**Kick-off: overhead gantry handling manipulator**

A maker of long strips and profiles needs an overhead gantry handler to move work between a storage rack of upright frames and the next machine. Two people do this from steps today. We expect to build four a year.

**The work.** Aluminium or coated steel, 3.5 to 5 m long, up to 50 kg. It rests with one flat, dry face upright, 2.5 to 2.9 m above the floor. Only that face may be touched, without marks. In one half of the length, cut-outs shift the usable spots by up to 300 mm between types.

**Motion.** At least 4 m along the cell at 0.85 m/s, 600 mm across at 0.4 m/s, and lifting at 0.28 m/s. The hold should be twice what 50 kg asks when lifted at 1 m/s². Work must stay held if air or current fails.

**The place.** A dry indoor hall with an existing concrete floor.
- Envelope: 11.5 m long, 2.4 m wide, 4.7 m high.
- Trolleys cross below: no floor rails, and nothing that moves lower than 2.1 m.
- One end stays open below the roof structure, because long work leaves there.
- Mass: at most 2.2 t.
- No welding in the hall.

**Connections.** 400 V three-phase with 3.2 kW of drive power, and air at 6 bar. The cell supplies the fence and control cabinet. The machine needs its own two-channel emergency stop.

**Our means.** We are a special-machine builder with fabrication, sheet metal, turning, machining centres up to 2.5 m, painting and assembly. Regular suppliers cover castings, forgings, mouldings, extrusions, gears, heat treatment, plating, drives, pneumatics and controls.

## Design

**Keeping the floor free**

The trolleys settle the layout first. A portal that travels on the floor needs rails, and a floor robot on a track needs the same ground. So the bridge stands still and a carriage runs along it overhead.

Two separate runways with a crossing beam would also work, but they must be aligned to each other in the hall. I prefer one welded ladder that carries both rails. The work is long, so the gripping beam lies along the bridge. A beam of 4320 mm with a stroke of 4600 mm sweeps 8.92 m, and the bridge becomes 9.28 m long.

The slide and its load hang beside the bridge's middle. At the right end of the cross stroke, about 152 kg hangs 480 mm out and 65 kg hangs 230 mm out, or some 0.86 kN m. On rails 504 mm apart that is a couple of 1.7 kN. On a single beam 200 mm wide it would be 4.3 kN. The ladder is therefore 480 mm wide, with side members of 80 x 200 x 6 tube.

I estimate the loaded carriage at 341 kg, or 3.35 kN. With freely supported ends it bends the bridge 9 mm at mid-span. With clamped ends it is about 2 mm, and the bolted ends lie in between. Stress from bridge and carriage is near 58 N/mm² if both side members share the load, and about 85 in the right one with the slide fully right, so stiffness decides the size.

The far portal has a low beam and two braces. The near one has neither, because work leaves there. The raised gripping beam passes through it with about 30 mm beside the post flange.

An overrun brings 341 x 0.985² / 2 = 165 J from the carriage, an estimated 135 J from the turning motor, and 1285 N x 0.05 m = 64 J from its push. Two shock absorbers take 620 J. Their ideal force is 365 J / 0.05 m = 7.3 kN. The braces make the far portal the stiffer one, so a post there may take half of that. As a cantilever of 200 x 200 x 5 tube it then sees 54 N/mm².

**A straight track on a bridge that no mill of ours takes**

Our mills stop at 2.5 m. I mill the rail and rack seats as loose strips 1996 mm long, stitch weld them to a stretched wire, then drill and tap them. Rails and racks are shimmed true after erection.

Ball rails would demand a truer seat than this gives. Hardened V rails with crowned rollers suit it better. The rollers' thrust spreads the carriage, so eccentric studs take up the play. Four steel hooks sit 3 mm above the seats' edges and catch the carriage if a roller fails.

The frame is sawn tube and cut plate in S235, welded and painted. Bridge-end holes are 20 mm for M16, and a packer chosen from 2 to 20 mm fills the gap at the near portal. Nothing is welded on site. Jack bolts plumb the posts before grouting.

Above that, four machines a year justify no tooling. Carriage, columns and gripping beam are stock slotted 6063 profile, joined by 6061 plates and bent S235 sheet.

**Five driven axes**

*Travel.* A 1.5 kW worm gearmotor gives 5.0 N m x 10 x 0.85 / 0.033 m = 1285 N at 0.985 m/s. Accelerating 341 kg at 1 m/s² asks 341 N. The module 3 pinion runs on a rack on one side of the bridge.

*Cross.* The slide's rails are 1040 mm apart. A rack beside one of them would skew the slide with 875 N x 0.52 m = 455 N m. A 32 mm AT10 belt pulls at the middle instead. Its 0.55 kW motor gives 1.53 x 24 x 0.76 / 0.0318 = 875 N at 0.478 m/s, for about 217 kg.

*Lift.* If something pushes the gripping beam's tip sideways with 100 N, 2.16 m from the middle, one mast with guides 120 mm apart would feel 1.8 kN. Two columns with rails 680 mm apart feel 0.3 kN. Weight off the middle is taken otherwise: with the sliding stations out, they and the work tip the beam with about 0.55 kN m. The lift pinion pushes up at the far column, 335 mm from the middle, and adds 710 N x 0.335 m = 0.24 kN m. The blocks, 155 mm apart in height, take both as about 5 kN sideways. The lift rails therefore lie in milled grooves. The lifted 152 kg asks 152 x 10.81 = 1643 N. A 0.75 kW motor gives 1655 N at 0.326 m/s, which leaves nothing for friction. I add a 63 mm air cylinder: 1870 N at 6 bar, halved by a sheave and rope to 935 N. The motor then needs about 710 N. Its brake holds 6 x 36 / 0.033 = 6.5 kN, so it carries the weight without the cylinder's air too.

*Grip positions.* The two stations in the half with cut-outs each slide 380 mm on their own rail, with 0.18 kW, a module 2 pinion and 520 N. The other two are fixed.

**Holding 50 kg by one face**

Clamps need a second face, and magnets do not hold aluminium. That leaves suction. Each station has a bar with two 60 mm cups, eight in all. The load asks 50 x 10.81 = 540 N. Cups of 50 mm would take 105 N of shear each, 840 N together, or only 1.55 times the load. Shear grows with the cup's area: 105 x (60 / 50)² = 151 N, so these eight hold 1208 N, or 2.24 times the load. A third 50 mm cup on each bar would also do, but would crowd the guide block and the feelers. The larger cups need 60 mm of flat height, which the maker has to confirm for every type. How long the tank feeds them is to be tested.

The cross slide brings the cups to the work. Then four 25 mm cylinders draw it 25 mm up off its rest. Each lifts about 140 N of the 247 N it has. Sprung feelers on the two middle stations trip 3 mm before the cups touch.

A 0.75 l tank behind a non-return valve feeds the cups through bistable valves, so neither lost air nor lost current releases the work at once. A check valve in each stem shuts off a leaking cup.

**Fifteen lines on moving parts**

Each motor has a power and an encoder cable. With two control cables, two air hoses and an earth lead, that makes fifteen lines. They climb one post, lie in galvanised troughs on the bridge, and spread over seven energy chains. The tightest chain has a radius of 48 mm, and a 9.5 mm cable that allows five diameters needs 47.5. Terminal box, air unit and stop button sit on the post at hand height.

**Building and serving it**

Portals stand first, then the bridge is landed on ledges and bolted. Rails and racks follow. Hanger units go on the rails and are closed into a ring by the top and cross beams. Then come the travel and cross drives, slide, columns, saddle, lift drive and gripping beam. Station plates are fitted on the bench. Rollers are set last, under full weight. Windows in the hanger plates let a spanner reach their nuts, and three lubricators feed the travel pinion and one block on each cross rail.

**Check against the brief**

- Payload 50 kg: met by the drives; the lift asks about 710 of its 1655 N, and each station's cylinder 140 of 247 N.
- Work of 3.5 to 5 m: met; the cups span 3.38 m at most, and 5 m centred on them ends over 0.6 m short of the far portal.
- Twice the hold: 2.24 at 50 kg, if the cups share the weight evenly. That isn't shown with the sliding stations out; each cup's load, with the tilt from the work's depth, must be worked out before release.
- Strokes: met, with 4.6 m, 700 mm and cup heights from 2.46 to 2.98 m.
- Speeds: met, 0.985, 0.478 and 0.326 m/s.
- Shift of grip spots: met, 380 mm at both moving stations.
- One face, without marks: only rubber cups and acetal feelers touch it; marking to be tested, and 60 mm of flat height to be confirmed.
- Envelope: met, about 10.3 x 2.17 x 4.25 m with the beam at its near end and the outer station fully out.
- Floor clear: met; the lowest moving part, a sensor, is 2.35 m up.
- Open end: met, no low beam there.
- Mass: about 2.0 t, to be weighed. Even half of it on one 400 mm base plate presses 0.06 N/mm²; the anchors' hold in the floor is to be tested.
- No site welding: met.
- Supply: 400 V and 6 bar met. The motors' ratings add up to 3.16 kW of the 3.2 kW, but with losses all five at full load draw more. The controller must prevent that, unless the maker confirms that the limit means ratings.
- Hold on failure of air or current: to be tested, also for how long.
- Emergency stop: two contacts fitted; the chain through the cabinet is to be tested.

The work hangs by friction alone, with no ledge below it, and trolleys cross there. The machine therefore brings locks, which the cell fits to the fence's gates and the trolleys' crossing. Like the fence, they are left out of the model. They open only once the work is set down and the vacuum switches of all four stations show released cups. They bar lifting until they are shut again, and stay shut without current, yet can always be opened from inside; trolleys will have to wait, which the maker has yet to agree to. Their chain through the cabinet is to be tested before release. A brake stop while lowering at full speed asks about 990 N. On 50 mm cups I would expect 50 kg to slip some 2 mm; the 1208 N of the 60 mm cups holds it only if they are evenly loaded.

Weak spots I accept: the gripping beam's near tip sags an estimated 4 mm empty and 8 mm loaded, so positions must be taught under load. Most rails on the profiles are lined up by hand.

design.py (build123d, millimetres) builds the pieces and their assembly, and ends with product, the parts list, where each made piece names the folder of its shop programs. Its other words: bodies: what moves as one, the first standing still; joins: how the copies of a body hold; joints: a tree, each at 0 in the pose drawn; couples: gears, screws, belts and cables; cables: drawn only; order: each copy with the way it comes from, and how far; show: about six seconds of the product at work; stands: false if it is held, hung or bolted down; mounted: what a wall, door or bench holds; yearly: how many are made in a year; spec: the ratings, loads, sizes and flows of such a product; drives: what moves each axis; tools: tool points with their payload. Part 1 of 6:

FILE: design.py
"""Overhead gantry handling manipulator: ladder bridge on two portals, carriage, cross slide, lifting saddle, and a tool beam with four suction stations."""
import math
from contextlib import contextmanager
from functools import cache
from types import SimpleNamespace as Sizes

from build123d import *


CLEAR = {3: 3.4, 4: 4.5, 5: 5.5, 6: 6.6, 8: 9, 10: 11, 12: 12.5, 16: 17.5}  # clearance holes
PITCH = {3: 0.5, 4: 0.7, 5: 0.8, 6: 1, 8: 1.25, 10: 1.5, 12: 1.75, 16: 2, 9.73: 0.907}
G18 = 9.73  # pipe thread G1/8
SINK = {4: 9, 5: 11.2, 8: 18}  # countersinks for ISO 10642
FINE = 1.5  # pitch of M12, M16 and M33 fine
BEND_R = {1.5: 2, 3: 4, 5: 6, 6: 8, 8: 10}  # inside radius by thickness
LEAD_IN = 0.5


def grid(xs, ys):
    return [(x, y) for x in xs for y in ys]


def row(middle, pitch, count):
    return [middle + (k - (count - 1) / 2) * pitch for k in range(count)]


def square(centre, dx, dy):
    return grid(row(centre[0], dx, 2), row(centre[1], dy, 2))


def bolt_circle(centre, d, count=4, start=45):
    turns = [math.radians(start + 360 * k / count) for k in range(count)]
    return [(centre[0] + d / 2 * math.cos(a), centre[1] + d / 2 * math.sin(a)) for a in turns]


def side_by_side(widths, gap=0.8):
    return [sum(widths[:k]) + w / 2 + k * gap - (sum(widths) + (len(widths) - 1) * gap) / 2 for k, w in enumerate(widths)]


# Slotted profiles, series 40, slot 8
CELL, PROFILE_R, CORE_D, CORE_TAP, KEY_HOLE = 40, 4, 6.8, 20, 7
SLOT_W, LIP, SLOT_DEEP = 8, 4.5, 12.2
SLOT_HALF = [(SLOT_W / 2, 0), (SLOT_W / 2, LIP), (10, LIP), (10, 7), (4.8, SLOT_DEEP)]
VOID_QUARTER = [(13, 6), (6, 13)]
THREE_SLOTS = row(0, CELL, 3)
SLOT_NUT = Sizes(long=22, wide=13.5, thick=6.4, edge=4, neck=7.8, rib=1.2, end=8, ball=3.5, ball_at=9)
SLOT_BAR_W, SLOT_BAR_T = 12, 6

# Ball rails
RAIL_20 = Sizes(w=20, h=17.5, waist=14.6, screw=5, hole=6, head=9.5, sink=8.5, top=30, gap=4.6, wide=44, long=77.5, steel=50.5, bx=36, by=32, deep=6, pitch=60)
RAIL_15 = Sizes(w=15, h=15, waist=11, screw=4, hole=4.5, head=7.5, sink=5.3, top=28, gap=4.3, wide=34, long=61.4, steel=39.4, bx=26, by=26, deep=5, pitch=60)
MINI_RAIL = Sizes(w=15, h=10, waist=12.4, screw=3, hole=3.5, head=6, sink=4.5, top=16, gap=4, wide=32, long=60, steel=44, bx=25, by=25, deep=5.5, pitch=40)
CROSS_RAIL_L, LIFT_RAIL_L, HEAD_RAIL_L, STATION_RAIL_L = 1080, 770, 600, 110

# Worm gearmotors: centre distance, housing, hollow output, IEC flange and motor
BOX_63 = Sizes(a=63, r=68, half=52, bore=25, hub=45, pcd=95, screw=8, worm=32, journal=20, reach=95, flange=140, motor=186, body=190, cowl=190, box=98)
BOX_49 = Sizes(a=49, r=50, half=41, bore=25, hub=40, pcd=75, screw=6, worm=24, journal=15, reach=65, flange=140, motor=122, body=168, cowl=84, box=76)
BOX_30 = Sizes(a=30, r=38, half=29, bore=14, hub=25, pcd=60, screw=5, worm=16, journal=10, reach=55, flange=80, motor=110, body=175, cowl=100, box=64)
CASE_WALL, CASE_FLANGE, CASE_TAP = 4, 10, 12
LIFT_CASE = Sizes(drum=29, cover=36, seam=0.6, ears=104, ear=15, ear_top=34, hub=64, seal=47, barrel=50, pad=24, pad_at=54, neck=72, cap=38, rib=5)
LIFT_TERMINALS = Sizes(y=142, long=72, w=60, plinth=59, high=20, socket=(124, 0), elbow=20)
KEYS = {25: Sizes(w=8, h=7, long=(63, 40), shaft=4, hub=3.3), 14: Sizes(w=5, h=5, long=(40, 20), shaft=3, hub=2.3)}  # DIN 6885 A, in the gearbox and in the wheel
SHAFT_PLAY, SHAFT_NIP = 0.01, 0.5  # h6; each end stops short, so that its washer clamps the hub
END_WASHER = {25: (38, 5, 8), 14: (24, 3, 5)}  # diameter, thickness, screw
SHAFT_SLEEVE = Sizes(d=32, bore=25.2)

# Racks and pinions
PINION = Sizes(m=3, z=22, face=32, hub_d=45, hub=14, bore=25, recess=0)
HEAD_PINION = Sizes(m=2, z=22, face=20, hub_d=32, hub=14, bore=14, recess=8)  # the recess takes the end washer and its screw
BACKLASH, PRESSURE_ANGLE, SET_SCREW = 0.2, 20, 6
MESH_EASE = 0.15  # the travel pinion stands so much higher, and can sink 0.42 before its flanks wedge
TRAVEL_RACK = Sizes(m=3, teeth=212, side=30, hole_at=12, holes=8, pitch=250, hole=10, bore=(15, 10), sink=0)
LIFT_RACK = Sizes(m=3, teeth=64, side=30, hole_at=12, holes=4, pitch=140, hole=CLEAR[8], bore=None, sink=SINK[8])
HEAD_RACK = Sizes(m=2, teeth=74, side=20, hole_at=8, holes=3, pitch=170, hole=CLEAR[5], bore=None, sink=0)
# The pinions' teeth are induction hardened and left unground
PINION_R, HEAD_PINION_R = PINION.m * PINION.z / 2, HEAD_PINION.m * HEAD_PINION.z / 2

# Bridge
BRIDGE_Z, BRIDGE_W, BRIDGE_MID = 3500, 480, 1340
TUBE = Sizes(w=80, h=200, wall=6, r=12)
SIDE_L = 4620  # two lengths a side, butt welded
RUNG_L, RUNG_PITCH = BRIDGE_W - 2 * TUBE.w, 850
RUNG_Y = row(BRIDGE_MID, RUNG_PITCH, 10) + row(BRIDGE_MID, 2 * SIDE_L - 600, 2)
RUNG_HOLES = grid([-100], row(0, 100, 2))  # across and along the bridge
HEAVY_T, SITE_HOLE = 20, 20  # the wide holes for M16 take up what the weldments are out
END_HOLES = grid(row(0, 80, 4), row(0, 100, 2))
LEDGE = Sizes(long=220, w=70, t=20)  # the bridge lands on it
PACKER_T = 10  # at the near end, picked from 2 to 20 to fill the gap found on site
SIDE_VENTS = row(1990, 50, 2)
TRACK_Y, TRACK_L, TRACK_Z = -2150, 6000, 3550
SEAT_STOCK, SEAT_T, SEAT_L = 15, 12, 1996
# No mill takes the 9.3 m bridge: its seats are milled as loose strips and stitch welded on in line, and rails and racks are shimmed true on them
V_RAIL = Sizes(w=35, h=16, nose=14, long=3000, pitch=200, holes=15, head=10.6, sink=7)
RAIL_SEAT = Sizes(w=60, top=29, shoulder=-V_RAIL.w / 2, screw=6, holes=grid(row(0, V_RAIL.pitch, 10), [0]))
RACK_SHOULDER = -2  # from the seat's middle, so that its upper edge lies below the roots of the rack's teeth
RACK_SEAT = Sizes(w=40, top=20, shoulder=RACK_SHOULDER, screw=8, holes=grid(row(0, TRAVEL_RACK.pitch, TRAVEL_RACK.holes), [RACK_SHOULDER + TRAVEL_RACK.hole_at]))
SEAT_X = BRIDGE_W / 2 + SEAT_T
RACK_Z = 3670
STOP_BLOCK = Sizes(long=100, w=60, t=20, hole=65, bore=33.5, z=3620)
DAMPER = Sizes(d=33, long=120, front=30, bore=20, wall=20, stroke=50, rod=10, head=25, head_h=17, nut=41, nut_h=8)
TRAVEL_CAM = Sizes(long=250, w=20, h=45, x=200, lead=180)  # trips its switch so far before the end of the stroke; braking takes 120
TROUGH = Sizes(w=300, h=60, t=1.5, long=2 * RUNG_PITCH - 2, count=4)
TROUGH_HOLES = grid([RUNG_HOLES[0][0]], [RUNG_HOLES[1][1] - RUNG_PITCH, RUNG_HOLES[0][1], RUNG_PITCH + RUNG_HOLES[0][1]])
END_TROUGH_HOLES = TROUGH_HOLES[:2] + [(RUNG_HOLES[0][0], RUNG_Y[-1] - RUNG_Y[9] + RUNG_HOLES[1][1])]

# Portals
POST = Sizes(w=200, h=200, wall=5, r=10)
POST_X, SPLIT_Z, LOW_BEAM_Z = (-470, 980), 3212, 3075
PORTAL_REACH = SIDE_L + 2 * HEAVY_T + POST.w / 2  # from the bridge's middle
PORTAL_BEAM_L = POST_X[1] - POST_X[0] - POST.w
FLANGE = Sizes(w=260, h=330, t=12, holes=square((0, 0), 190, 274))
BASE = Sizes(w=400, holes=square((0, 0), 320, 320), hole=22, jacks=bolt_circle((0, 0), 320, 4, 0), jack_l=60)
GROUT = 30  # the gap under each base plate is grouted after levelling; the grout is left out with the floor
POST_Z = GROUT + HEAVY_T
CAP_T, VENT_D, GUSSET, GUSSET_T = 6, 12, 170, 10
POST_L = SPLIT_Z - FLANGE.t - POST_Z
POST_HEAD_L = BRIDGE_Z + TUBE.h - CAP_T - SPLIT_Z - FLANGE.t
BRACE = Sizes(w=70, h=70, wall=4, r=8)
BRACE_FOOT = Sizes(w=160, h=120, t=10, holes=square((0, 0), 116, 70))
BRACE_OFF = HEAVY_T + BRACE_FOOT.t
BRACE_L = (BRIDGE_Z - LOW_BEAM_Z - BRACE_OFF) * math.sqrt(2)
SERVICE_Z = Sizes(stop=1200, earth=1380, air=1500, box=1700, cleats=(2350, 2900), head=3520)
SERVICE_HOLES, EARTH_HOLE = grid(row(0, CELL, 2), [0]), (44, 0)
CLEAT = Sizes(long=124, w=20, h=44, window=(90, 24), holes=grid(row(0, 108, 2), [0]), plate=(140, 25, 10), top=(-330, -80))

# Carriage
CROSS_X, CROSS_L, CROSS_Y, CROSS_Z = -850, 1550, 520, 3420
CROSS_UNDER, TIE_L = CROSS_Z - 1.5 * CELL, 2 * CROSS_Y - CELL
LEFT_TIE_X, RIGHT_TIE_X = CROSS_X + CELL / 2, CROSS_X + CROSS_L - 1.5 * CELL
HANGER_X, HANGER_Y, HANGER_L = 305, CROSS_Y + 2 * CELL, 520
HANGER_OUT, TOP_BEAM_L = HANGER_X + CELL / 2, 2 * HANGER_X - CELL
CARRIAGE_TOP = CROSS_UNDER + HANGER_L
TOP_BEAM_Y, TOP_BEAM_Z = HANGER_Y + CELL, CARRIAGE_TOP - 1.5 * CELL
PLATE_T = 12
ROLLER = Sizes(d=35, w=18, collar=3.8, flange=27.6, flange_t=3, head=22.5, race=20, stud=16, stud_l=29.5, thread=17, eccentric=20, seat=12, throw=1, key=8, stagger=19)  # NUKRE 35
SHOE = Sizes(long=106, w=65, h=55, offset=115, holes=square((0, 0), 90, 40), tap=15, wall=13, pocket=36, window=38)
JOINT_STRIP = Sizes(long=116, w=36, t=5)  # spreads the hanger screws' load over the cross beam's face
HANGER_CORNER = Sizes(leg=35, w=28, t=5, rib=3, hole=20, eye=22)
HANGER_PLATE = Sizes(x0=-60, x1=175, y0=-60, y1=60, holes=square((0, 0), 2 * CELL, 90))
TRAVEL_AXIS = Vector(-98, -453, RACK_Z + TRAVEL_RACK.side - TRAVEL_RACK.m + PINION_R + MESH_EASE)
DRIVE_PLATE = Sizes(x1=220, y1=225, axis=(HANGER_Y + TRAVEL_AXIS.Y, TRAVEL_AXIS.Z - TRACK_Z), slot=SHAFT_SLEEVE.d + 4, holes=grid(THREE_SLOTS[::2], [180]))
FLANGE_BEARING = Sizes(long=124, w=70, pitch=99, hole=11.5, flange=12, hub=30, high=38.8, back=2, ring=33.7, bore=25)  # FYTB 25
HOOK = Sizes(t=6, foot=115, high=41, y0=-58, y1=58, holes=grid([97], THREE_SLOTS[::2]), screw=8, gap=3)  # set in the hanger's slots, over the rail seat's milled edge
HOOK_Z = TRACK_Z + RAIL_SEAT.top + HOOK.gap + HOOK.t
TRAVEL_BRACKET = Sizes(t=8, foot=105, high=230, y0=-110, y1=65, holes=grid([50, 85], [TRAVEL_AXIS.Z - TOP_BEAM_Z + s for s in (CELL, 0)]), screw=8, notch=(-75, 135))
CROSS_BRACKET = Sizes(t=20, half=50, step=14, play=8, bar=38, lug=20, jack=10, slot=(20, 10), r=6)
IDLER_ANGLE = Sizes(t=8, foot=72, high=62, y0=-20, y1=20, holes=grid([36, 59], [0]), screw=8, eye=45)
STOP_ANGLE = Sizes(**{**vars(IDLER_ANGLE), "y0": -55, "y1": 55, "holes": grid([x for x, _ in IDLER_ANGLE.holes], THREE_SLOTS[::2])})
CABLE_ARM = Sizes(t=3, foot=62, high=105, y0=-25, y1=25, holes=grid([22, 50], [0]), screw=8, z=3812, eyes=grid(row(0, 30, 2), [70, 92]))
DUCT = Sizes(w=80, h=30, t=1.5, long=2 * TOP_BEAM_Y + CELL, x=150, holes=grid([68], row(0, 2 * TOP_BEAM_Y, 2)))
BUFFER_D, HEAD_BUFFER_D, BUFFER_STUD, BUFFER_GAP = 40, 30, 20, 3
BUFFER_PAD = Sizes(long=50, w=40, t=8, off=4, holes=grid(row(0, 30, 2), [0]), tap=12)  # on a plate's edge

# Cross belt, AT10
BELT = Sizes(pitch=10, w=32, back=1.1, land=0.9, tooth=2.5, teeth=20)
BELT_R = BELT.pitch * BELT.teeth / 2 / math.pi
IDLER_X, PULLEY_X = CROSS_X + CELL + IDLER_ANGLE.eye, 500
PULLEY = Sizes(w=40, rim=2, flange=70, hub_d=44, hub=24)
IDLER_D, IDLER_FLANGE = 56.8, 3
BEARING = Sizes(bore=12, d=28, seat=27.98, w=8, inner=17.1, shoulder=24)  # 6001, in an N7 seat against a shoulder
SPACER_D, SPACER_L = 16, 3
CLAMP = Sizes(long=160, w=80, t=8, jaw=12, channel=1.9, groove=7.6, deep=2.8, offset=CELL)  # eight teeth of each end of the belt
CLAMP_HOLES, CLAMP_BOLTS = [square((side * CLAMP.offset, 0), CELL, 56) for side in (-1, 1)]

# Cross slide
COLUMN_X, COLUMN_Y, COLUMN_L = -470, 360, 790
SLIDE_TOP = CROSS_UNDER - RAIL_20.top
COLUMN_TOP = SLIDE_TOP - PLATE_T
COLUMN_Z = COLUMN_TOP - COLUMN_L
COLUMN_LEFT, COLUMN_RIGHT, COLUMN_OUT = COLUMN_X - 1.5 * CELL, COLUMN_X + 1.5 * CELL, COLUMN_Y + CELL
CROSS_RAIL_X, CROSS_BLOCK_X = -760, (-700, -440)
YOKE_X, YOKE_L, RISER_Y, RISER_L = -655, 960, 460, 67
YOKE_SLOTS = row(YOKE_X, CELL, 2)
CROSS_FLAG = Sizes(t=5, spacer=45, y=363, outline=[(-20, -20), (20, -20), (20, 100), (415, 122), (415, 140), (-190, 140), (-190, 122), (-20, 100)], holes=grid([0], [0, CELL]))  # meets a switch 45 before each end
TOP_TIE_L = 620
SLIDE_OUTLINE = [(-750, 565), (-750, 430), (-640, 430), (-640, 330), (-550, 240), (-348, 240), (-348, 305), (-366, 325), (-366, 565)]
SLIDE_COLUMN_HOLES = grid(row(COLUMN_X, CELL, 3), row(COLUMN_Y, CELL, 2))
SLIDE_TIE_HOLES = square((COLUMN_X, 275), 2 * CELL, 36)
CORNER = Sizes(leg=80, w=36, t=8, rib=4, hole=55, eye=27.5, y=COLUMN_Y + CELL / 2)
LIFT_BUFFER = (-372, 275)
RIB = Sizes(t=3, foot=45, high=46, y0=-100, y1=100, holes=grid([32], row(0, 100, 2)), screw=6, x=-595, y=545, eyes=grid(row(0, 150, 2), [26]))
FOOT_PLATE = Sizes(h=72, t=10, holes=grid(THREE_SLOTS, [CELL / 2, 58]))
BOTTOM_TIE = Sizes(sink=14, deep=13, y=COLUMN_Y - CELL / 2)  # counterbores for the screws into the columns' inner cores
STOP_BAR = Sizes(long=185, w=40, t=20)
SHELF = Sizes(t=3, foot=60, high=232, y0=-80, y1=80, holes=grid([38], row(0, CELL, 2)), screw=8, x=-490, z=3005, tongue=80)
CHAIN_ANGLE = Sizes(t=3, foot=34, high=70, y0=-15, y1=15, holes=[(20, 0)], screw=8, z=2975)
RACK_STRIP = Sizes(w=60, t=10, long=520, x=-552, holes=row(260, 150, 4))
BALANCER = Sizes(bore=63, d=68, long=382, cap=30, foot=12, plate=(108, 120), piston=25, spare=13, rod=20, out=20, stud=16, stud_l=32, holes=square((0, 0), 2 * CELL, 50))
SHEAVE = Sizes(pitch=90, d=98, w=16, groove=5, rope=4)
FORK = Sizes(w=40, t=30, gap=SHEAVE.w + 4, base=24, r=6, eye=76, long=126, tap=13)  # for a rod end M16 x 1.5, ISO 4395
KEEPER = Sizes(w=106, legs=70, t=3, holes=row(0, (FORK.w + FORK.gap) / 2, 2))  # 1 off the sheave's rim on three sides
FORK_Z = COLUMN_Z + BALANCER.long + BALANCER.out + BALANCER.stud_l - FORK.base
SHEAVE_Z = FORK_Z + FORK.eye
ROPE_BAR = Sizes(w=15, h=40, long=105, z=2590, holes=row(0, 22, 2), tap=16)
HUB = Sizes(long=130, w=26, h=16, pitch=114, ports=row(0, 16, 6), port=6)
STATION_HUB = Sizes(**{**vars(HUB), "long": 162, "pitch": 146, "ports": row(0, 16, 8)})
POWER, ENCODER, CONTROL, LEAD = (9.5, "grey plastic"), (6, "#3f86dc plastic"), (7, "light grey plastic"), (4, "light grey plastic")
AIR, HOSE, TUBING = (8, "#2f6fe0 plastic"), (6, "#2f6fe0 plastic"), (4, "#2f6fe0 plastic")
EARTH, BOND, GREASE = (7, "#8fb52a plastic"), (5, "#8fb52a plastic"), (4, "light grey plastic")
LINES = [POWER, ENCODER] * 4 + [AIR, CONTROL] * 2 + [POWER, ENCODER, EARTH]
LANE = 11
LANES = grid(row(0, LANE, 8), row(0, LANE, 2))  # where the lines lie in a bundle: power in one layer, signals in the other
AIR_LANES, EARTH_LANE, BUNDLE_OFF = (8, 10), 14, 24
WIRE_LANES = [lane for lane in range(len(LINES)) if lane not in AIR_LANES]
BOX_LID, BOX_WALL, GLAND_H, TERMINAL_W, TERMINAL_L, TERMINAL_Z = 12, 3, 20, 6.2, 33, 30
GLAND_FLATS = {4: 15, 5: 15, 6: 20, 7: 20, 9.5: 24}  # M12, M16 and M20, by the cable's diameter
BOX = Sizes(w=110, h=116, deep=48, fixing=SERVICE_HOLES, sockets=(), rails=[25], ways=12, straight=50, x=-490, z=3152,
            glands=[(x, BUNDLE_OFF, CONTROL) for x in (0, 26)], entries=[(x, BUNDLE_OFF, LEAD) for x in row(0, -22, 3)])
SUPPLY = Sizes(w=190, h=360, deep=108, fixing=square((0, 0), 120, 310), sockets=(-52, 2), rails=row(-40, 70, 3), ways=28, straight=80,
               glands=[(EARTH_HOLE[0], BUNDLE_OFF, BOND), (68, BUNDLE_OFF, CONTROL), (56, 50, LEAD)],
               entries=[(x, z, LINES[lane]) for (x, z), lane in zip(grid(row(0, 32, 5), row(54, 32, 3)), WIRE_LANES)])
EARTH_BLOCK = Sizes(long=44, w=16, h=10, x=-190, z=3130, y=-1150)  # on the far top beam, the far column and the tool beam
SWITCH = Sizes(long=50, w=26, h=12, pitch=24, sink=6, gap=4)  # the gap is half its range
LUBRICATOR = Sizes(d=36, h=22, stud=11, outlet=(-24, 0, 6))

# Saddle
RAIL_GROOVE = Sizes(w=RAIL_20.w + 0.15, deep=1.5, at=-CELL / 2)  # milled along each column's inner slot; its flanks take the rail's side load
BLOCK_GROOVE = Sizes(widths=(RAIL_20.wide + 1, RAIL_20.wide + 0.15), deep=2)  # milled seats in one plane; the far blocks bear on the flanks, the near ones find their places on their rail
LIFT_RAIL_X, LIFT_RAIL_Y, LIFT_RAIL_Z, LIFT_BLOCK_Z = COLUMN_RIGHT - RAIL_GROOVE.deep, COLUMN_Y + RAIL_GROOVE.at, 2532, (-60, 95)
SADDLE_X, SADDLE_Z, SADDLE_L = LIFT_RAIL_X + RAIL_20.top - BLOCK_GROOVE.deep, 2655, 770
LIFT_SWITCH_Z = (2590, 3220)
SADDLE_PLATE = Sizes(low=-116, high=112, ear=308, up=128)
LIFT_AXIS = Vector(COLUMN_LEFT - LIFT_RACK.side + LIFT_RACK.m - PINION_R, -221, 2500)
ARM = Sizes(t=6, foot=42, high=30, y0=-52, y1=52, holes=grid([28], THREE_SLOTS), screw=8, axis=(LIFT_AXIS.Z - SADDLE_Z, SADDLE_X - LIFT_AXIS.X), r=12,
            band=[(52, 100), (20, 156), (-30, 197), (-110, 197), (-110, 250), (-197, 250), (-197, 166), (-105, 166), (-30, 112), (-30, 70), (-52, 45)])
BEARING_ARM = Sizes(t=8, foot=50, high=30, y0=-92, y1=92, holes=ARM.holes + grid([ARM.holes[0][0]], (-78, 78)), screw=8, r=12,
                    band=[(92, 60), (-92, 242), (-200, 242), (-220, 222), (-220, 194), (-200, 174), (-110, 174), (-60, 110), (-92, 45)])
ARM_Y = (LIFT_AXIS.Y + BOX_49.half + ARM.t, 292)
CHEEK = Sizes(x0=-44, x1=22, y0=-90, y1=65, t=10)
FLAG = Sizes(w=24, y0=-14, y1=173, t=6)

# Tool beam
BEAM_X, BEAM_Z, BEAM_L = -220, 2605, 4320
BEAM_LEFT, BEAM_RIGHT, BEAM_UNDER, BEAM_TOP = BEAM_X - CELL, BEAM_X + CELL, BEAM_Z - CELL, BEAM_Z + CELL
BRACKET = Sizes(back=BEAM_LEFT - SADDLE_X - PLATE_T - CELL, high=108, foot=30, heel=30, toe=15, r=12, reach=76, w=40, y=360, grip=40, relief=10, sink=14)  # a paddle lies under its thinner toe
BRACKET_HOLES = [SADDLE_Z - BEAM_UNDER + s for s in THREE_SLOTS[:2]]
TRAY = Sizes(w=73, inner=72, outer=50, low=30, rise=-750, t=1.5, y0=-1400, long=905, z=2568, holes=row(0, 280, 4), stud=(-1385, 20))
TRAY_STEP = Sizes(t=1.5, foot=32, high=50, y0=0, y1=535, holes=grid([13], (100, 435)), screw=5, y=-1530, z=2638)  # the outer head's chain lies on it
TRAY_SKIRT = Sizes(t=2, y0=-1958, y1=TRAY.y0 - 2, under=16, over=17, holes=row(-1761, 90, 4) + [-1446])  # the second sheet, under the step
STATION_Y, STATION_Z = (-1695, -662, 155, 990), 2500
STATION_X, STATION_T = BEAM_RIGHT + RAIL_15.top, 10
LEG_W, LEG_DOWN, EAR_R = 40, 50, 10
STATION_SLOTS = row(BEAM_Z - STATION_Z, CELL, 2)
HEAD_PLATE = Sizes(x0=-42, x1=185, y0=77, y1=225, blocks=(0, 140), seats=(20, 130))
HEAD_RAIL_Y, HEAD_RACK_TEETH = (-2080, -1080), (63, 67)
HEAD_SHELF = Sizes(t=6, foot=48, high=172, y0=-40, y1=40, holes=grid([34], row(0, 50, 2)), screw=6, z=2739)
INNER_SHELF = Sizes(**{**vars(HEAD_SHELF), "high": 135})
CHAIN_ARM = Sizes(t=3, foot=32, high=174, y0=-88, y1=15, holes=grid([20], (-78, -53)), screw=5, root=20, tip=30, at=-83, z=2702)  # carries the inner head's chain
QUILL = Sizes(flange=72, t=6, d=50, long=47)  # carries a bearing beside the head's pinion
HEAD_BEARING = Sizes(bore=20, d=42, seat=42.02, w=12, inner=27, shoulder=37, sunk=6)  # 6004, tight on the shaft; it floats in an H7 seat between shoulder and circlip
CIRCLIP = Sizes(t=1.75, groove=44.5, slot=1.85, edge=4, b=4.1, lug=5.9, hole=2.5, gap=7.1)  # DIN 472, 42 x 1.75
HEAD_RACK_X = BEAM_X + CELL / 2 + HEAD_RACK.hole_at
HEAD_AXIS_X = HEAD_RACK_X - HEAD_RACK.side + HEAD_RACK.m - HEAD_PINION_R
HEAD_SHELF_X = STATION_X + STATION_T + HEAD_SHELF.t
PADDLE = Sizes(t=3, w=56, strip=30, lip=17, root=10, point=30, near=125, far=85, z=BEAM_UNDER - BRACKET.toe, holes=grid([12], row(0, 24, 2)))
PADDLE_ENDS = ((-66, 470), (66, 535))  # from each head's leg towards the beam's near end
BEAM_PADDLE = Sizes(ends=(-440, 100), far=115, spacer=-340)  # from each beam bracket
CYLINDER = Sizes(bore=25, stroke=25, barrel=26.5, cap=28, wall=16, flat=13, long=74, eye=12, eye_w=16, eye_r=9, rod=10, out=2, stud=18, at=(-50, -22))
RESTRICTOR = Sizes(d=10, hex=8, ring=4, eye=10, high=17, outlet=15, outlet_d=8, stud=4, lean=25)
CLEVIS = Sizes(w=16, slot=8.2, root=16, eye=32, long=42, neck=14, neck_l=12, pin=8, head=12, head_t=2, tail=3.5, groove=6, clip=12.3, clip_t=0.7)  # DIN 71752 G 8 x 16, clip DIN 6799
LUG = Sizes(t=7.6, plate=8, w=14, r=8, knee=-38, holes=(-22, -6), tap=8)  # faced to go into the clevis
CUP_BAR = Sizes(long=340, w=60, t=8, holes=grid(row(0, 280, 2), [-18]), spare=(2, 18), edge=0.4, block=12, out=STATION_T + MINI_RAIL.top)
FEELER_AT = {1: 85, 2: -85}  # along the bars of the two middle stations
FEELER_HOLDER = Sizes(w=30, h=50, wall=4, r=6, long=32, axis=10, screws=row(0, 22, 2))
FEELER = Sizes(w=24, h=40, over=14, nose=13, front=37, body=35, cover=28, gland=14, plunger=6, out=10, collar=10, stud=8, stroke=8)
FEELER_ROD = Sizes(d=12, long=127, nose=5, tap=10)  # stands 5 ahead of the cups' lips
STEM = Sizes(d=12, long=104, thread=32, head_d=16, head=14, bore=5, tap=9, tail=14)
CUP = Sizes(disc=56, disc_t=6, d=60, h=13, hex=14, hex_h=5, stud=7.5, bore=4, floor=3, nipple=8, head=16, head_t=1.5)
CUP_VALVE_L = 12
TANK = Sizes(d=70, long=220, wall=1.5, axis=38, foot=3, boss=6, pitch=250, valve=30, y=-150)
TEE = Sizes(arm=18, at=95, back=-50, over=5)  # over: where its hoses cross a feeler
RAIL_STOP = Sizes(long=70, w=25, h=45, eye=RAIL_15.top + STATION_T / 2)
HEAD_EDGES = (HEAD_PLATE.x0, HEAD_PLATE.x1)
END_PLATE = Sizes(long=110, w=70, t=8, out=55)
VALVES = Sizes(long=190, w=60, h=52, base=10, pitch=170, ports=grid(row(0, 23, 6), row(0, 24, 2)), port=12, off=11, y=130)
SENSOR_PLATE = Sizes(t=3, y=760, holes=grid(row(84, CELL, 2), [0]),
                     outline=[(48, 15), (48, -58), (-100, -58), (-100, -140), (-20, -140), (20, -180), (20, -235), (95, -235), (95, -135), (36, -135), (36, -84), (120, -84), (120, 15)])
EYES = {"Part sensor": Sizes(w=30, h=44, deep=36, at=(-76, -112)), "Distance sensor": Sizes(w=44, h=90, deep=56, at=(58, -190))}
EYE_PITCH, END_SENSOR_Y = 24, 2130

# Energy chains: height, width, link pitch, plate, anchor's base, its screws and their spacing, holes across the end tab
TRAVEL_CHAIN = Sizes(h=44, w=106, pitch=66, plate=5, base=2, screw=5, span=130, tab=(-30, 30))
CROSS_CHAIN = Sizes(h=26, w=52, pitch=36, plate=4, base=5, screw=8, span=2 * CELL, tab=(-12, 12))
LIFT_CHAIN = Sizes(h=26, w=52, pitch=30, plate=4, base=2, screw=5, span=72, tab=(-10, 10))
HEAD_CHAIN = Sizes(h=24, w=34, pitch=28, plate=3, base=4, screw=4, span=18, tab=(0,))
CHAIN_TAB, TAB_T, CHAIN_PLAY = 30, 5, 0.3
TRAVEL_CHAIN_X, TRAVEL_ANCHOR_Y, TRAVEL_LOOP = 70, 210, 765
LIFT_CHAIN_Y, HEAD_CHAIN_X = COLUMN_OUT + 48, (BEAM_LEFT - 30, BEAM_LEFT - 49)
HEAD_WAYS = (-1, 1)  # where each head's chain loops, along y; its motor points the other way
HUB_Y = (-1460, 290)
HEAD_LOOP, HEAD_ANCHOR_Y, HEAD_FLOOR_Z = (205, 185), (-1600, -780), (TRAY_STEP.z, TRAY.z + TRAY.t)
GLIDE = Sizes(y0=-2060, y1=-1617, w=36, holes=grid([0], row(-1840, 360, 2)))  # the outer head's chain lies down on it
CROSS_LOOPS = {-1: [(0, 0), (55, 0), (180, -16), (370, -60), (438, -38), (452, 15), (415, 68), (204, 176), (-110, 306), (-190, 318), (-235, 318)],
               1: [(0, 0), (110, 0), (228, -18), (342, -35), (396, -28), (425, 13), (417, 54), (380, 92), (243, 176), (57, 277), (-110, 318), (-235, 318)]}
LIFT_LOOP = [(0, 0), (150, -11), (300, -22), (410, -15), (475, 22), (495, 80), (468, 135)]  # and on up into its anchor

TRAVEL, CROSS, LIFT, HEADS = (-1450, 3150), (0, 700), (0, 500), ((-350, 30), (-380, 0))
PADDLE_STRIPS = [(y1 - PADDLE.point, min(y0 + PADDLE.point, -LEG_W / 2)) for y0, y1 in PADDLE_ENDS]
HEAD_SWITCH_Y = [y + stroke - end for y, strokes, ends in zip(STATION_Y, HEADS, PADDLE_STRIPS) for stroke, end in zip(strokes[::-1], ends)]  # a paddle runs off one at each end

HEAD_STOP_Y = [[y + stroke + edge + way * (BUFFER_PAD.t + BUFFER_GAP + HEAD_BUFFER_D + RAIL_STOP.w / 2) for stroke, edge, way in zip(strokes, HEAD_EDGES, (-1, 1))] for y, strokes in zip(STATION_Y, HEADS)]

# Shafts, from the gearbox's outer face: the collar's diameter, start and end, the wheel's outer face, the middle of its key, and the face of the last washer
TRAVEL_HEAD, LIFT_HEAD, HEAD_HEAD = TRAVEL_AXIS.X + BOX_63.half, LIFT_AXIS.Y - BOX_49.half, HEAD_SHELF.z + 2 * BOX_30.half
PINION_L, HEAD_PINION_L, PULLEY_L = PINION.face + PINION.hub, HEAD_PINION.face + HEAD_PINION.hub, PULLEY.w + PULLEY.hub
TRAVEL_SEAT = TRAVEL_HEAD + SEAT_X + (TRAVEL_RACK.side + PINION.face) / 2
LIFT_SEAT = COLUMN_Y - CELL + (LIFT_RACK.side + PINION.face) / 2 - LIFT_HEAD
CROSS_SEAT, HEAD_SEAT = 2 * BOX_49.half + PULLEY_L, HEAD_HEAD - BEAM_TOP - 3
TRAVEL_SHAFT = Sizes(d=BOX_63.bore, collar=30, start=2 * BOX_63.half, end=TRAVEL_SEAT - PINION_L, seat=TRAVEL_SEAT, key=TRAVEL_SEAT - PINION_L / 2,
                     long=TRAVEL_HEAD + HANGER_OUT + PLATE_T + FLANGE_BEARING.high)
CROSS_SHAFT = Sizes(d=BOX_49.bore, collar=0, start=2 * BOX_49.half, end=2 * BOX_49.half, seat=CROSS_SEAT, key=CROSS_SEAT - PULLEY_L / 2, long=CROSS_SEAT)
LIFT_SHAFT = Sizes(d=BOX_49.bore, collar=30, start=2 * BOX_49.half, end=ARM_Y[1] - BEARING_ARM.t - FLANGE_BEARING.high - LIFT_HEAD, seat=LIFT_SEAT, key=LIFT_SEAT - PINION_L / 2, long=LIFT_SEAT)
HEAD_SHAFT = Sizes(d=BOX_30.bore, collar=HEAD_BEARING.bore + 0.01, start=2 * BOX_30.half, end=HEAD_SEAT - HEAD_PINION_L, seat=HEAD_SEAT,
                   key=HEAD_SEAT - (HEAD_PINION_L + HEAD_PINION.recess) / 2, long=HEAD_SEAT - HEAD_PINION.recess)
INSERT_L = FLANGE_BEARING.high - FLANGE_BEARING.back
TRAVEL_SLEEVE_L, LIFT_SLEEVE_L = [round(s.long - s.end - PINION_L - INSERT_L, 1) for s in (TRAVEL_SHAFT, LIFT_SHAFT)]
TRAVEL_RACK_Y = TRAVEL_AXIS.Y - 179.5 * math.pi * TRAVEL_RACK.m
SIN45 = math.sqrt(0.5)
TRACK_MID = (V_RAIL.h - (V_RAIL.w - V_RAIL.nose) / 4, (V_RAIL.w + V_RAIL.nose) / 4)  # middle of a track: above the rail's base, and beside its axis
ROLLER_OUT = ROLLER.collar + ROLLER.w / 2
STUD_Y = TRACK_MID[1] + (ROLLER.d / 2 - ROLLER_OUT) * SIN45
STUD_Z = HANGER_OUT - SEAT_X - TRACK_MID[0] - (ROLLER.d / 2 + ROLLER_OUT) * SIN45

X, Y, Z = Vector(1, 0, 0), Vector(0, 1, 0), Vector(0, 0, 1)
UP, DOWN = (Align.CENTER, Align.CENTER, Align.MIN), (Align.CENTER, Align.CENTER, Align.MAX)
CUT = Mode.SUBTRACT


# ---------------------------------------------------------------- features

def frame(origin, x_dir=None, z_dir=Z):
    return Location(Plane(origin=origin, x_dir=x_dir, z_dir=z_dir))


def on(place, points, z=0):
    return [(place * Pos(*p) * Pos(0, 0, z)).position for p in points]


def facing(place, way=Z):
    return on(place, [way])[0] - place.position


def block(x0, x1, y0, y1, z0, z1, mode=Mode.ADD):
    with Locations(((x0 + x1) / 2, (y0 + y1) / 2, (z0 + z1) / 2)):
        Box(abs(x1 - x0), abs(y1 - y0), abs(z1 - z0), mode=mode)


def boss(d, start, end, at=(0, 0, 0), way=Z, mode=Mode.ADD):
    """A round from start to end along way."""
    with Locations(frame(Vector(at) + way * min(start, end), None, way)):
        Cylinder(d / 2, abs(end - start), align=UP, mode=mode)


def holes(points, d, depth, out=Z, sink=0):
    """Holes into the face that looks along out; sink: the diameter of a 90 degree countersink."""
    with Locations(*[frame(p, None, out) for p in points]):
        Cylinder(d / 2, depth, align=DOWN, mode=CUT)
        if sink:
            Cone(0, sink / 2, sink / 2, align=DOWN, mode=CUT)


def blind_taps(points, d, depth, out=Z):
    """Threads of that depth, in holes that are drilled three pitches deeper."""
    core, deep = round(d - PITCH[d], 1), depth + 3 * PITCH[d]
    holes(points, core, deep, out)
    holes(points, d, depth, out)
    with Locations(*[frame(Vector(p) - out * deep, None, out) for p in points]):
        Cone(0, core / 2, 0.3 * core, align=DOWN, mode=CUT)


def at_z(points, z):
    return [(x, y, z) for x, y in points]


def pierce(points, d):
    with Locations(*points):
        Circle(d / 2, mode=CUT)


def panel(x0, x1, y0, y1, r=5):
    with Locations(((x0 + x1) / 2, (y0 + y1) / 2)):
        RectangleRounded(x1 - x0, y1 - y0, r)


def outline(points, mode=Mode.ADD):
    turning = sum(a[0] * b[1] - b[0] * a[1] for a, b in zip(points, points[1:] + points[:1]))
    Polygon(*(points if turning > 0 else points[::-1]), align=None, mode=mode)


def both_sides(half):
    return half + [(-x, y) for x, y in half[::-1]]


def half_section(points):
    """The section of a turned piece: radius, height."""
    with BuildSketch(Plane.XZ) as section:
        outline(points)
    return section.sketch


def tube_section(s):
    with BuildSketch() as section:
        RectangleRounded(s.w, s.h, s.r)
        RectangleRounded(s.w - 2 * s.wall, s.h - 2 * s.wall, s.r - s.wall, mode=CUT)
    return section.sketch


def cores(nx, ny):
    return grid(row(0, CELL, nx), row(0, CELL, ny))


@cache
def profile_section(nx, ny):
    void = both_sides([(x, -y) for x, y in VOID_QUARTER[::-1]] + VOID_QUARTER)
    with BuildSketch() as section:
        RectangleRounded(nx * CELL, ny * CELL, PROFILE_R)
        for turn, across, deep in ((0, nx, ny), (90, ny, nx), (180, nx, ny), (270, ny, nx)):
            with Locations(*[Rot(Z=turn) * Pos(u, -deep * CELL / 2) for u in row(0, CELL, across)]):
                outline(both_sides(SLOT_HALF), CUT)
        pierce(cores(nx, ny), CORE_D)
        if ny > 1:
            with Locations(*cores(nx, ny - 1), *[Pos(x, y) * Rot(Z=90) for x, y in cores(nx - 1, ny)]):
                outline(void, CUT)
        if nx > 1:
            Rectangle(2 * VOID_QUARTER[0][0], (ny - 1) * CELL, mode=CUT)
    return section.sketch


def tap_cores(nx, ny, length, ends=(0, 1)):
    for end in ends:
        holes(at_z(cores(nx, ny), end * length), 8, CORE_TAP, Z if end else -Z)


def bent_section(width, left, right, t):
    """Sheet that lies on z = 0 from x = 0 to width, with a leg bent up at the left, and one at the right if that has a height."""
    r, past = BEND_R[t], 0 if right else 4 * BEND_R[t]
    top = max(left, right) + 4 * r
    with BuildSketch(Plane.XZ) as section:
        RectangleRounded(width + past, top, r + t, align=Align.MIN)
        with Locations((t, t)):
            RectangleRounded(width + past - 2 * t, top - 2 * t, r, align=Align.MIN, mode=CUT)
        outline([(-1, left), (width / 2, left), (width / 2 + 1, right or left), (width, right or left), (width, -1), (-1, -1)], Mode.INTERSECT)
    return section.sketch


def angle(s):
    """A bent angle: its foot, with the fixing holes, runs along x, its leg rises along z."""
    extrude(Pos(0, s.y0) * bent_section(s.foot, s.high, 0, s.t), s.y1 - s.y0, dir=Y)
    holes(at_z(s.holes, s.t), CLEAR[s.screw], s.t)


def on_leg(points):
    return [(0, y, z) for y, z in points]


def leg_holes(s, points, d):
    holes(on_leg(points), d, s.t, -X)


def gearbox_seat(s, centre, g):
    leg_holes(s, [centre], g.hub + 8)
    leg_holes(s, bolt_circle(centre, g.pcd), CLEAR[g.screw])


def counterbores(points, screw, t, sink, out=Z):
    spots = at_z(points, t if out == Z else 0)
    holes(spots, CLEAR[screw], t, out)
    holes(spots, 2 * screw, sink, out)


# ---------------------------------------------------------------- portals and bridge

def make_base_plate():
    with BuildPart() as plate:
        with BuildSketch():
            RectangleRounded(BASE.w, BASE.w, 20)
            pierce(BASE.holes, BASE.hole)
            pierce(BASE.jacks, 16)
        extrude(amount=HEAVY_T)
    return plate.part


def make_post():
    with BuildPart() as post:
        extrude(tube_section(POST), POST_L)
    return post.part


def on_post(out, z):
    return frame(out * POST.w / 2 + Z * (z - POST_Z), Z.cross(out), out)


SERVICE_SEATS = [(Y, SERVICE_Z.box, SUPPLY.fixing), (Y, SERVICE_Z.earth, [EARTH_HOLE]), *[(Y, z, CLEAT.holes) for z in SERVICE_Z.cleats],
                 (-X, SERVICE_Z.air, SERVICE_HOLES), (-X, SERVICE_Z.stop, SERVICE_HOLES)]
POST_TAPS = [(out, on(on_post(out, z), points)) for out, z, points in SERVICE_SEATS]


def make_service_post():
    with BuildPart() as post:
        add(make_post())
        for out, points in POST_TAPS:
            holes(points, 5, POST.wall, out)
    return post.part


def make_post_flange():
    with BuildPart() as plate:
        with BuildSketch():
            RectangleRounded(FLANGE.w, FLANGE.h, 15)
            pierce(FLANGE.holes + [(0, 0)], CLEAR[16])
        extrude(amount=FLANGE.t)
    return plate.part


def make_post_head():
    with BuildPart() as post:
        extrude(tube_section(POST), POST_HEAD_L)
    return post.part


def make_post_cap():
    with BuildPart() as cap:
        with BuildSketch():
            RectangleRounded(POST.w - POST.wall, POST.h - POST.wall, POST.r)
        extrude(amount=CAP_T)
    return cap.part


PORTAL_VENT = (0, POST.h / 2, PORTAL_BEAM_L / 2)


def make_portal_beam():
    with BuildPart() as beam:
        extrude(tube_section(POST), PORTAL_BEAM_L)
        holes([PORTAL_VENT], VENT_D, POST.wall, Y)
    return beam.part


def make_gusset():
    with BuildPart() as gusset:
        with BuildSketch():
            outline([(GUSSET_T, 0), (GUSSET, 0), (GUSSET, GUSSET_T), (GUSSET_T, GUSSET), (0, GUSSET), (0, GUSSET_T)])
        extrude(amount=GUSSET_T)
    return gusset.part


def joint_plate(w, h, t, points, hole):
    with BuildPart() as plate:
        with BuildSketch():
            RectangleRounded(w, h, TUBE.r)
            pierce(points, hole)
        extrude(amount=t)
    return plate.part


def make_portal_pad():
    return joint_plate(BRIDGE_W, TUBE.h, HEAVY_T, END_HOLES, 16)


def make_bridge_flange():
    return joint_plate(BRIDGE_W, TUBE.h, HEAVY_T, END_HOLES, SITE_HOLE)


def make_bridge_packer():
    return joint_plate(BRIDGE_W, TUBE.h, PACKER_T, END_HOLES, SITE_HOLE)


def make_brace_pad():
    return joint_plate(BRACE_FOOT.w, BRACE_FOOT.h, HEAVY_T, BRACE_FOOT.holes, 16)


def make_brace_foot():
    return joint_plate(BRACE_FOOT.w, BRACE_FOOT.h, BRACE_FOOT.t, BRACE_FOOT.holes, SITE_HOLE)


def make_portal_ledge():
    return flat_bar(LEDGE.long, LEDGE.w, LEDGE.t)


CLEAT_TAPS = [(CLEAT.plate[0] / 2 + x, y) for x, y in CLEAT.holes]


def make_cleat_plate():
    return flat_bar(*CLEAT.plate, (CLEAT_TAPS, 5))


SIDE_TAPS = [(-TUBE.w / 2, CELL, z) for z in SIDE_VENTS]


def make_side_member():
    with BuildPart() as member:
        extrude(tube_section(TUBE), SIDE_L)
        holes(SIDE_TAPS, 8, TUBE.wall, -X)  # vents for welding, plugged by screws
    return member.part


RUNG_TAPS = [(TUBE.w / 2, y, RUNG_L / 2 + x) for x, y in RUNG_HOLES]


def make_rung():
    with BuildPart() as rung:
        extrude(tube_section(TUBE), RUNG_L)
        holes(RUNG_TAPS, 6, TUBE.wall, X)
    return rung.part


BRACE_VENT = (BRACE.w / 2, 0, BRACE_L / 2)


def make_brace():
    with BuildPart() as brace:
        extrude(Pos(0, 0, -BRACE.w) * tube_section(BRACE), BRACE_L + 2 * BRACE.w)
        split(bisect_by=Plane((0, 0, 0), z_dir=Z - X))
        split(bisect_by=Plane((0, 0, BRACE_L), z_dir=-Z - X))
        holes([BRACE_VENT], VENT_D, BRACE.wall, X)
    return brace.part


def rack_length(s):
    return s.teeth * math.pi * s.m


def rack_holes(s):
    return grid(row(rack_length(s) / 2, s.pitch, s.holes), [s.hole_at])


def flat_bar(long, w, t, *drilled):
    """Flat stock along x, on z = 0, with sets of holes: (points, diameter)."""
    with BuildPart() as bar:
        with BuildSketch():
            Rectangle(long, w, align=(Align.MIN, Align.CENTER))
            for points, d in drilled:
                pierce(points, d)
        extrude(amount=t)
    return bar.part


def milled_seat(s):
    """A strip with a milled face, and a shoulder that the rail or rack stands on."""
    with BuildPart() as strip:
        with BuildSketch(Plane.YZ):
            outline([(-s.w / 2, 0), (s.top, 0), (s.top, SEAT_T), (s.shoulder, SEAT_T), (s.shoulder, SEAT_STOCK), (-s.w / 2, SEAT_STOCK)])
        extrude(amount=SEAT_L / 2, both=True)
        holes(at_z(s.holes, SEAT_T), s.screw, SEAT_T)
    return strip.part


def make_rail_seat():
    return milled_seat(RAIL_SEAT)


def make_rack_seat():
    return milled_seat(RACK_SEAT)


def make_stop_block():
    return flat_bar(STOP_BLOCK.long, STOP_BLOCK.w, STOP_BLOCK.t, ([(STOP_BLOCK.hole, 0)], STOP_BLOCK.bore))


def make_travel_cam():
    return flat_bar(TRAVEL_CAM.long, TRAVEL_CAM.w, TRAVEL_CAM.h)


V_RAIL_HOLES = grid(row(V_RAIL.long / 2, V_RAIL.pitch, V_RAIL.holes), [0])


def make_v_rail():
    s = V_RAIL
    with BuildPart() as rail:
        with BuildSketch(Plane.YZ):
            outline(both_sides([(s.w / 2, 0), (s.w / 2, s.h - (s.w - s.nose) / 2), (s.nose / 2, s.h)]))
        extrude(amount=s.long)
        with Locations(*at_z(V_RAIL_HOLES, s.h)):
            CounterBoreHole(CLEAR[6] / 2, s.head / 2, s.sink, s.h)
    return rail.part


def rack(s):
    """Straight teeth, pointing to +y; both ends lie in the middle of a gap, so that lengths butt."""
    pitch, slope = math.pi * s.m, math.tan(math.radians(PRESSURE_ANGLE))
    root = s.side - 2.25 * s.m
    tooth = both_sides([(-pitch / 4 - 1.25 * s.m * slope, root), (s.m * slope - pitch / 4, s.side)])
    with BuildPart() as bar:
        with BuildSketch():
            outline([(rack_length(s), root), (rack_length(s), 0), (0, 0), (0, root)] + [((k + 0.5) * pitch + x, y) for k in range(s.teeth) for x, y in tooth])
        extrude(amount=s.side)
        holes(at_z(rack_holes(s), s.side), s.hole, s.side, sink=s.sink)
        if s.bore:
            holes(at_z(rack_holes(s), s.side), *s.bore)
    return bar.part


def make_travel_rack():
    return rack(TRAVEL_RACK)


def make_lift_rack():
    return rack(LIFT_RACK)


def make_head_rack():
    return rack(HEAD_RACK)


TROUGH_Y = [RUNG_Y[2 * k + 1] for k in range(TROUGH.count)]
TROUGH_ANCHOR = grid(row(TRAVEL_CHAIN_X, TRAVEL_CHAIN.span, 2), [TRAVEL_ANCHOR_Y - TROUGH_Y[1]])


def make_trough():
    s = TROUGH
    with BuildPart() as trough:
        extrude(Pos(-s.w / 2, 0) * bent_section(s.w, s.h, s.h, s.t), s.long / 2, both=True)
        holes(at_z(TROUGH_HOLES, s.t), CLEAR[6], s.t)
        holes(at_z(TROUGH_ANCHOR, s.t), CLEAR[TRAVEL_CHAIN.screw], s.t)
    return trough.part


def make_end_trough():
    s = TROUGH
    with BuildPart() as trough:
        extrude(Pos(-s.w / 2, -s.long / 2) * bent_section(s.w, s.h, s.h, s.t), s.long / 2 + RUNG_Y[-1] - RUNG_Y[9] + TUBE.h / 2, dir=Y)
        holes(at_z(END_TROUGH_HOLES, s.t), CLEAR[6], s.t)
    return trough.part


# ---------------------------------------------------------------- carriage

CROSS_BOLTS = [(CELL / 2, s, x - CROSS_X) for x in (-HANGER_X, HANGER_X) for s in THREE_SLOTS]

CROSS_KEY_HOLES = [(CELL / 2, s, LEFT_TIE_X - CROSS_X) for s in THREE_SLOTS] + [(CELL / 2, CELL, RIGHT_TIE_X + s - CROSS_X) for s in THREE_SLOTS]


def make_cross_beam():
    with BuildPart() as beam:
        extrude(profile_section(1, 3), CROSS_L)
        holes(CROSS_BOLTS, CLEAR[8], CELL, X)
        holes(CROSS_KEY_HOLES, KEY_HOLE, CELL, X)  # the key reaches the ties' screws through these
    return beam.part


def profile(nx, ny, length, ends=()):
    with BuildPart() as bar:
        extrude(profile_section(nx, ny), length)
        tap_cores(nx, ny, length, ends)
    return bar.part


def make_end_tie():
    return profile(1, 3, TIE_L, (0, 1))


def make_top_beam():
    return profile(1, 3, TOP_BEAM_L, (0, 1))


HANGER_KEY_HOLES = [(CELL / 2, CELL, TOP_BEAM_Z + s - CROSS_UNDER) for s in THREE_SLOTS]


def make_hanger():
    with BuildPart() as hanger:
        extrude(profile_section(1, 3), HANGER_L)
        tap_cores(1, 3, HANGER_L, (0,))
        holes(HANGER_KEY_HOLES, KEY_HOLE, CELL, X)
    return hanger.part


CAP_HOLES, END_CAP_L, END_CAP_T = grid([0], THREE_SLOTS[::2]), 114, 6


def make_hanger_cap():
    with BuildPart() as cap:
        with BuildSketch():
            RectangleRounded(CELL, END_CAP_L, PROFILE_R)
            pierce(CAP_HOLES, CLEAR[8])
        extrude(amount=END_CAP_T)
    return cap.part


def make_joint_strip():
    with BuildPart() as strip:
        with BuildSketch():
            RectangleRounded(JOINT_STRIP.long, JOINT_STRIP.w, 3)
            pierce(grid(THREE_SLOTS, [0]), CLEAR[8])
        extrude(amount=JOINT_STRIP.t)
    return strip.part


SHOE_BOLTS = [(SHOE.offset + x, y) for x, y in SHOE.holes]
DRIVE_BOLTS = bolt_circle(DRIVE_PLATE.axis, FLANGE_BEARING.pitch, 2, 0)


def spanner_windows(hand):
    """A socket reaches the rollers' nuts through these."""
    with Locations(*[(SHOE.offset + side * ROLLER.stagger, hand * side * SHOE.window) for side in (1, -1)]):
        SlotCenterToCenter(SHOE.window, SHOE.pocket, rotation=90, mode=CUT)


def make_hanger_plate():
    s = HANGER_PLATE
    with BuildPart() as plate:
        with BuildSketch():
            panel(s.x0, s.x1, s.y0, s.y1, 8)
            pierce(s.holes + SHOE_BOLTS, CLEAR[8])
            spanner_windows(1)
        extrude(amount=PLATE_T)
    return plate.part


def make_drive_plate():
    s, d = HANGER_PLATE, DRIVE_PLATE
    with BuildPart() as plate:
        with BuildSketch():
            panel(s.x0, d.x1, s.y0, d.y1, 8)
            pierce(s.holes + d.holes + SHOE_BOLTS, CLEAR[8])
            pierce(DRIVE_BOLTS, CLEAR[10])
            spanner_windows(-1)
            with Locations((d.axis[0], d.y1)):  # the shaft drops into this slot
                SlotCenterToCenter(2 * (d.y1 - d.axis[1]), d.slot, rotation=90, mode=CUT)
        extrude(amount=PLATE_T)
    return plate.part


ROLLER_SEATS = [(Vector(side * ROLLER.stagger, side * STUD_Y, STUD_Z), Vector(0, side * SIN45, SIN45)) for side in (1, -1)]


def make_roller_shoe():
    s, flank = SHOE, STUD_Y + STUD_Z
    with BuildPart() as shoe:
        with BuildSketch(Plane.YZ):
            outline(both_sides([(s.w / 2, 0), (s.w / 2, flank - s.w / 2), (flank - s.h, s.h)]))
        extrude(amount=s.long / 2, both=True)
        for spot, out in ROLLER_SEATS:
            holes([spot], ROLLER.eccentric, s.wall, out)  # H7
            holes([spot - out * s.wall], s.pocket, s.long, out)  # for the stud's nut
        blind_taps(at_z(s.holes, 0), 8, s.tap, -Z)
    return shoe.part


def make_roller_stud():
    s = ROLLER
    with BuildPart() as stud:
        boss(s.stud, -s.stud_l, 0)
        boss(s.eccentric - 0.03, -s.seat, 0, (-s.throw, 0, 0))  # turned until the lower rollers bear wherever the cross slide stands
        boss(s.flange, 0, s.flange_t)
        boss(s.race, 0, s.head)
        boss(s.race + 3, s.collar + 3, s.collar + s.w - 3)  # the two rows of rollers
        for top in (s.head, 6 - s.stud_l):
            socket(s.key, top, 6)
    return stud.part


def make_roller():
    s = ROLLER
    with BuildPart() as ring:
        boss(s.d, s.collar, s.collar + s.w)
        chamfer(ring.edges().filter_by(GeomType.CIRCLE), 1)
        boss(s.race + 0.1, 0, s.collar + s.w, mode=CUT)
        boss(s.race + 3.1, s.collar + 2.95, s.collar + s.w - 2.95, mode=CUT)
    return ring.part


def make_drop_hook():
    with BuildPart() as hook:
        angle(HOOK)
    return hook.part


def make_travel_bracket():
    s = TRAVEL_BRACKET
    with BuildPart() as bracket:
        angle(s)
        block(0, s.t, s.y0, s.notch[0], s.notch[1], s.high, CUT)  # clears the motor's flange
        gearbox_seat(s, (0, TOP_BEAM_Y - CELL / 2 + TRAVEL_AXIS.Y), BOX_63)
    return bracket.part


def cross_bracket_outline():
    """From the pulley's axis: the gearbox's seat, a bar that lies across the right tie, and a lug for the tensioning screw."""
    s, seat = CROSS_BRACKET, 1.5 * CELL
    left, right = row(RIGHT_TIE_X - PULLEY_X, 3 * CELL + 2 * s.play, 2)
    return [(-s.half, -s.half), (s.half, -s.half), (s.half, s.step), (left, s.step), (left, seat), (right, seat), (right, seat - s.lug - 6), (right + s.lug, seat - s.lug - 6),
            (right + s.lug, seat + s.bar), (0, seat + s.bar), (-s.half, s.half)]


CROSS_SLOTS = [(RIGHT_TIE_X - PULLEY_X + x, 1.5 * CELL + CROSS_BRACKET.bar, CROSS_BRACKET.t / 2) for x in THREE_SLOTS]
JACK_HOLE = (cross_bracket_outline()[7][0], 1.5 * CELL - CROSS_BRACKET.jack, CROSS_BRACKET.t / 2)
GRUB_HOLE = (-CROSS_BRACKET.half, 0, CROSS_BRACKET.t / 2)
CROSS_SEAT_HOLES, CROSS_SEAT_BORE, CROSS_SEAT_SINK = bolt_circle((0, 0), BOX_49.pcd), PULLEY.hub_d + 4, 10


def cross_bracket_blank():
    with BuildSketch() as blank:
        outline(cross_bracket_outline())
        fillet(blank.vertices(), CROSS_BRACKET.r)
    return blank.sketch


def make_cross_bracket():
    s = CROSS_BRACKET
    with BuildPart() as bracket:
        extrude(cross_bracket_blank(), s.t, dir=Z)
        holes([(0, 0, s.t)], CROSS_SEAT_BORE, s.t)
        counterbores(CROSS_SEAT_HOLES, BOX_49.screw, s.t, CROSS_SEAT_SINK, -Z)
        with BuildSketch(*[Plane(spot, X, Y) for spot in CROSS_SLOTS]):
            SlotOverall(*s.slot)
        extrude(amount=-s.bar, mode=CUT)
        holes([JACK_HOLE], 8, s.lug + s.play, X)
        holes([GRUB_HOLE], KEY_HOLE, s.half, -X)  # the key reaches the pulley's set screw through this
    return bracket.part


def make_stop_angle():
    with BuildPart() as stop:
        angle(STOP_ANGLE)
        leg_holes(STOP_ANGLE, [(0, STOP_ANGLE.eye)], CLEAR[8])
    return stop.part


def make_idler_angle():
    with BuildPart() as cheek:
        angle(IDLER_ANGLE)
        leg_holes(IDLER_ANGLE, [(0, IDLER_ANGLE.eye)], CLEAR[12])
    return cheek.part


def make_cable_arm():
    with BuildPart() as arm:
        angle(CABLE_ARM)
        leg_holes(CABLE_ARM, CABLE_ARM.eyes, 6)  # for cable ties
    return arm.part


def make_cable_duct():
    s = DUCT
    with BuildPart() as duct:
        extrude(bent_section(s.w, s.h, s.h, s.t), s.long / 2, both=True)
        holes(at_z(s.holes, s.t), CLEAR[5], s.t)
    return duct.part
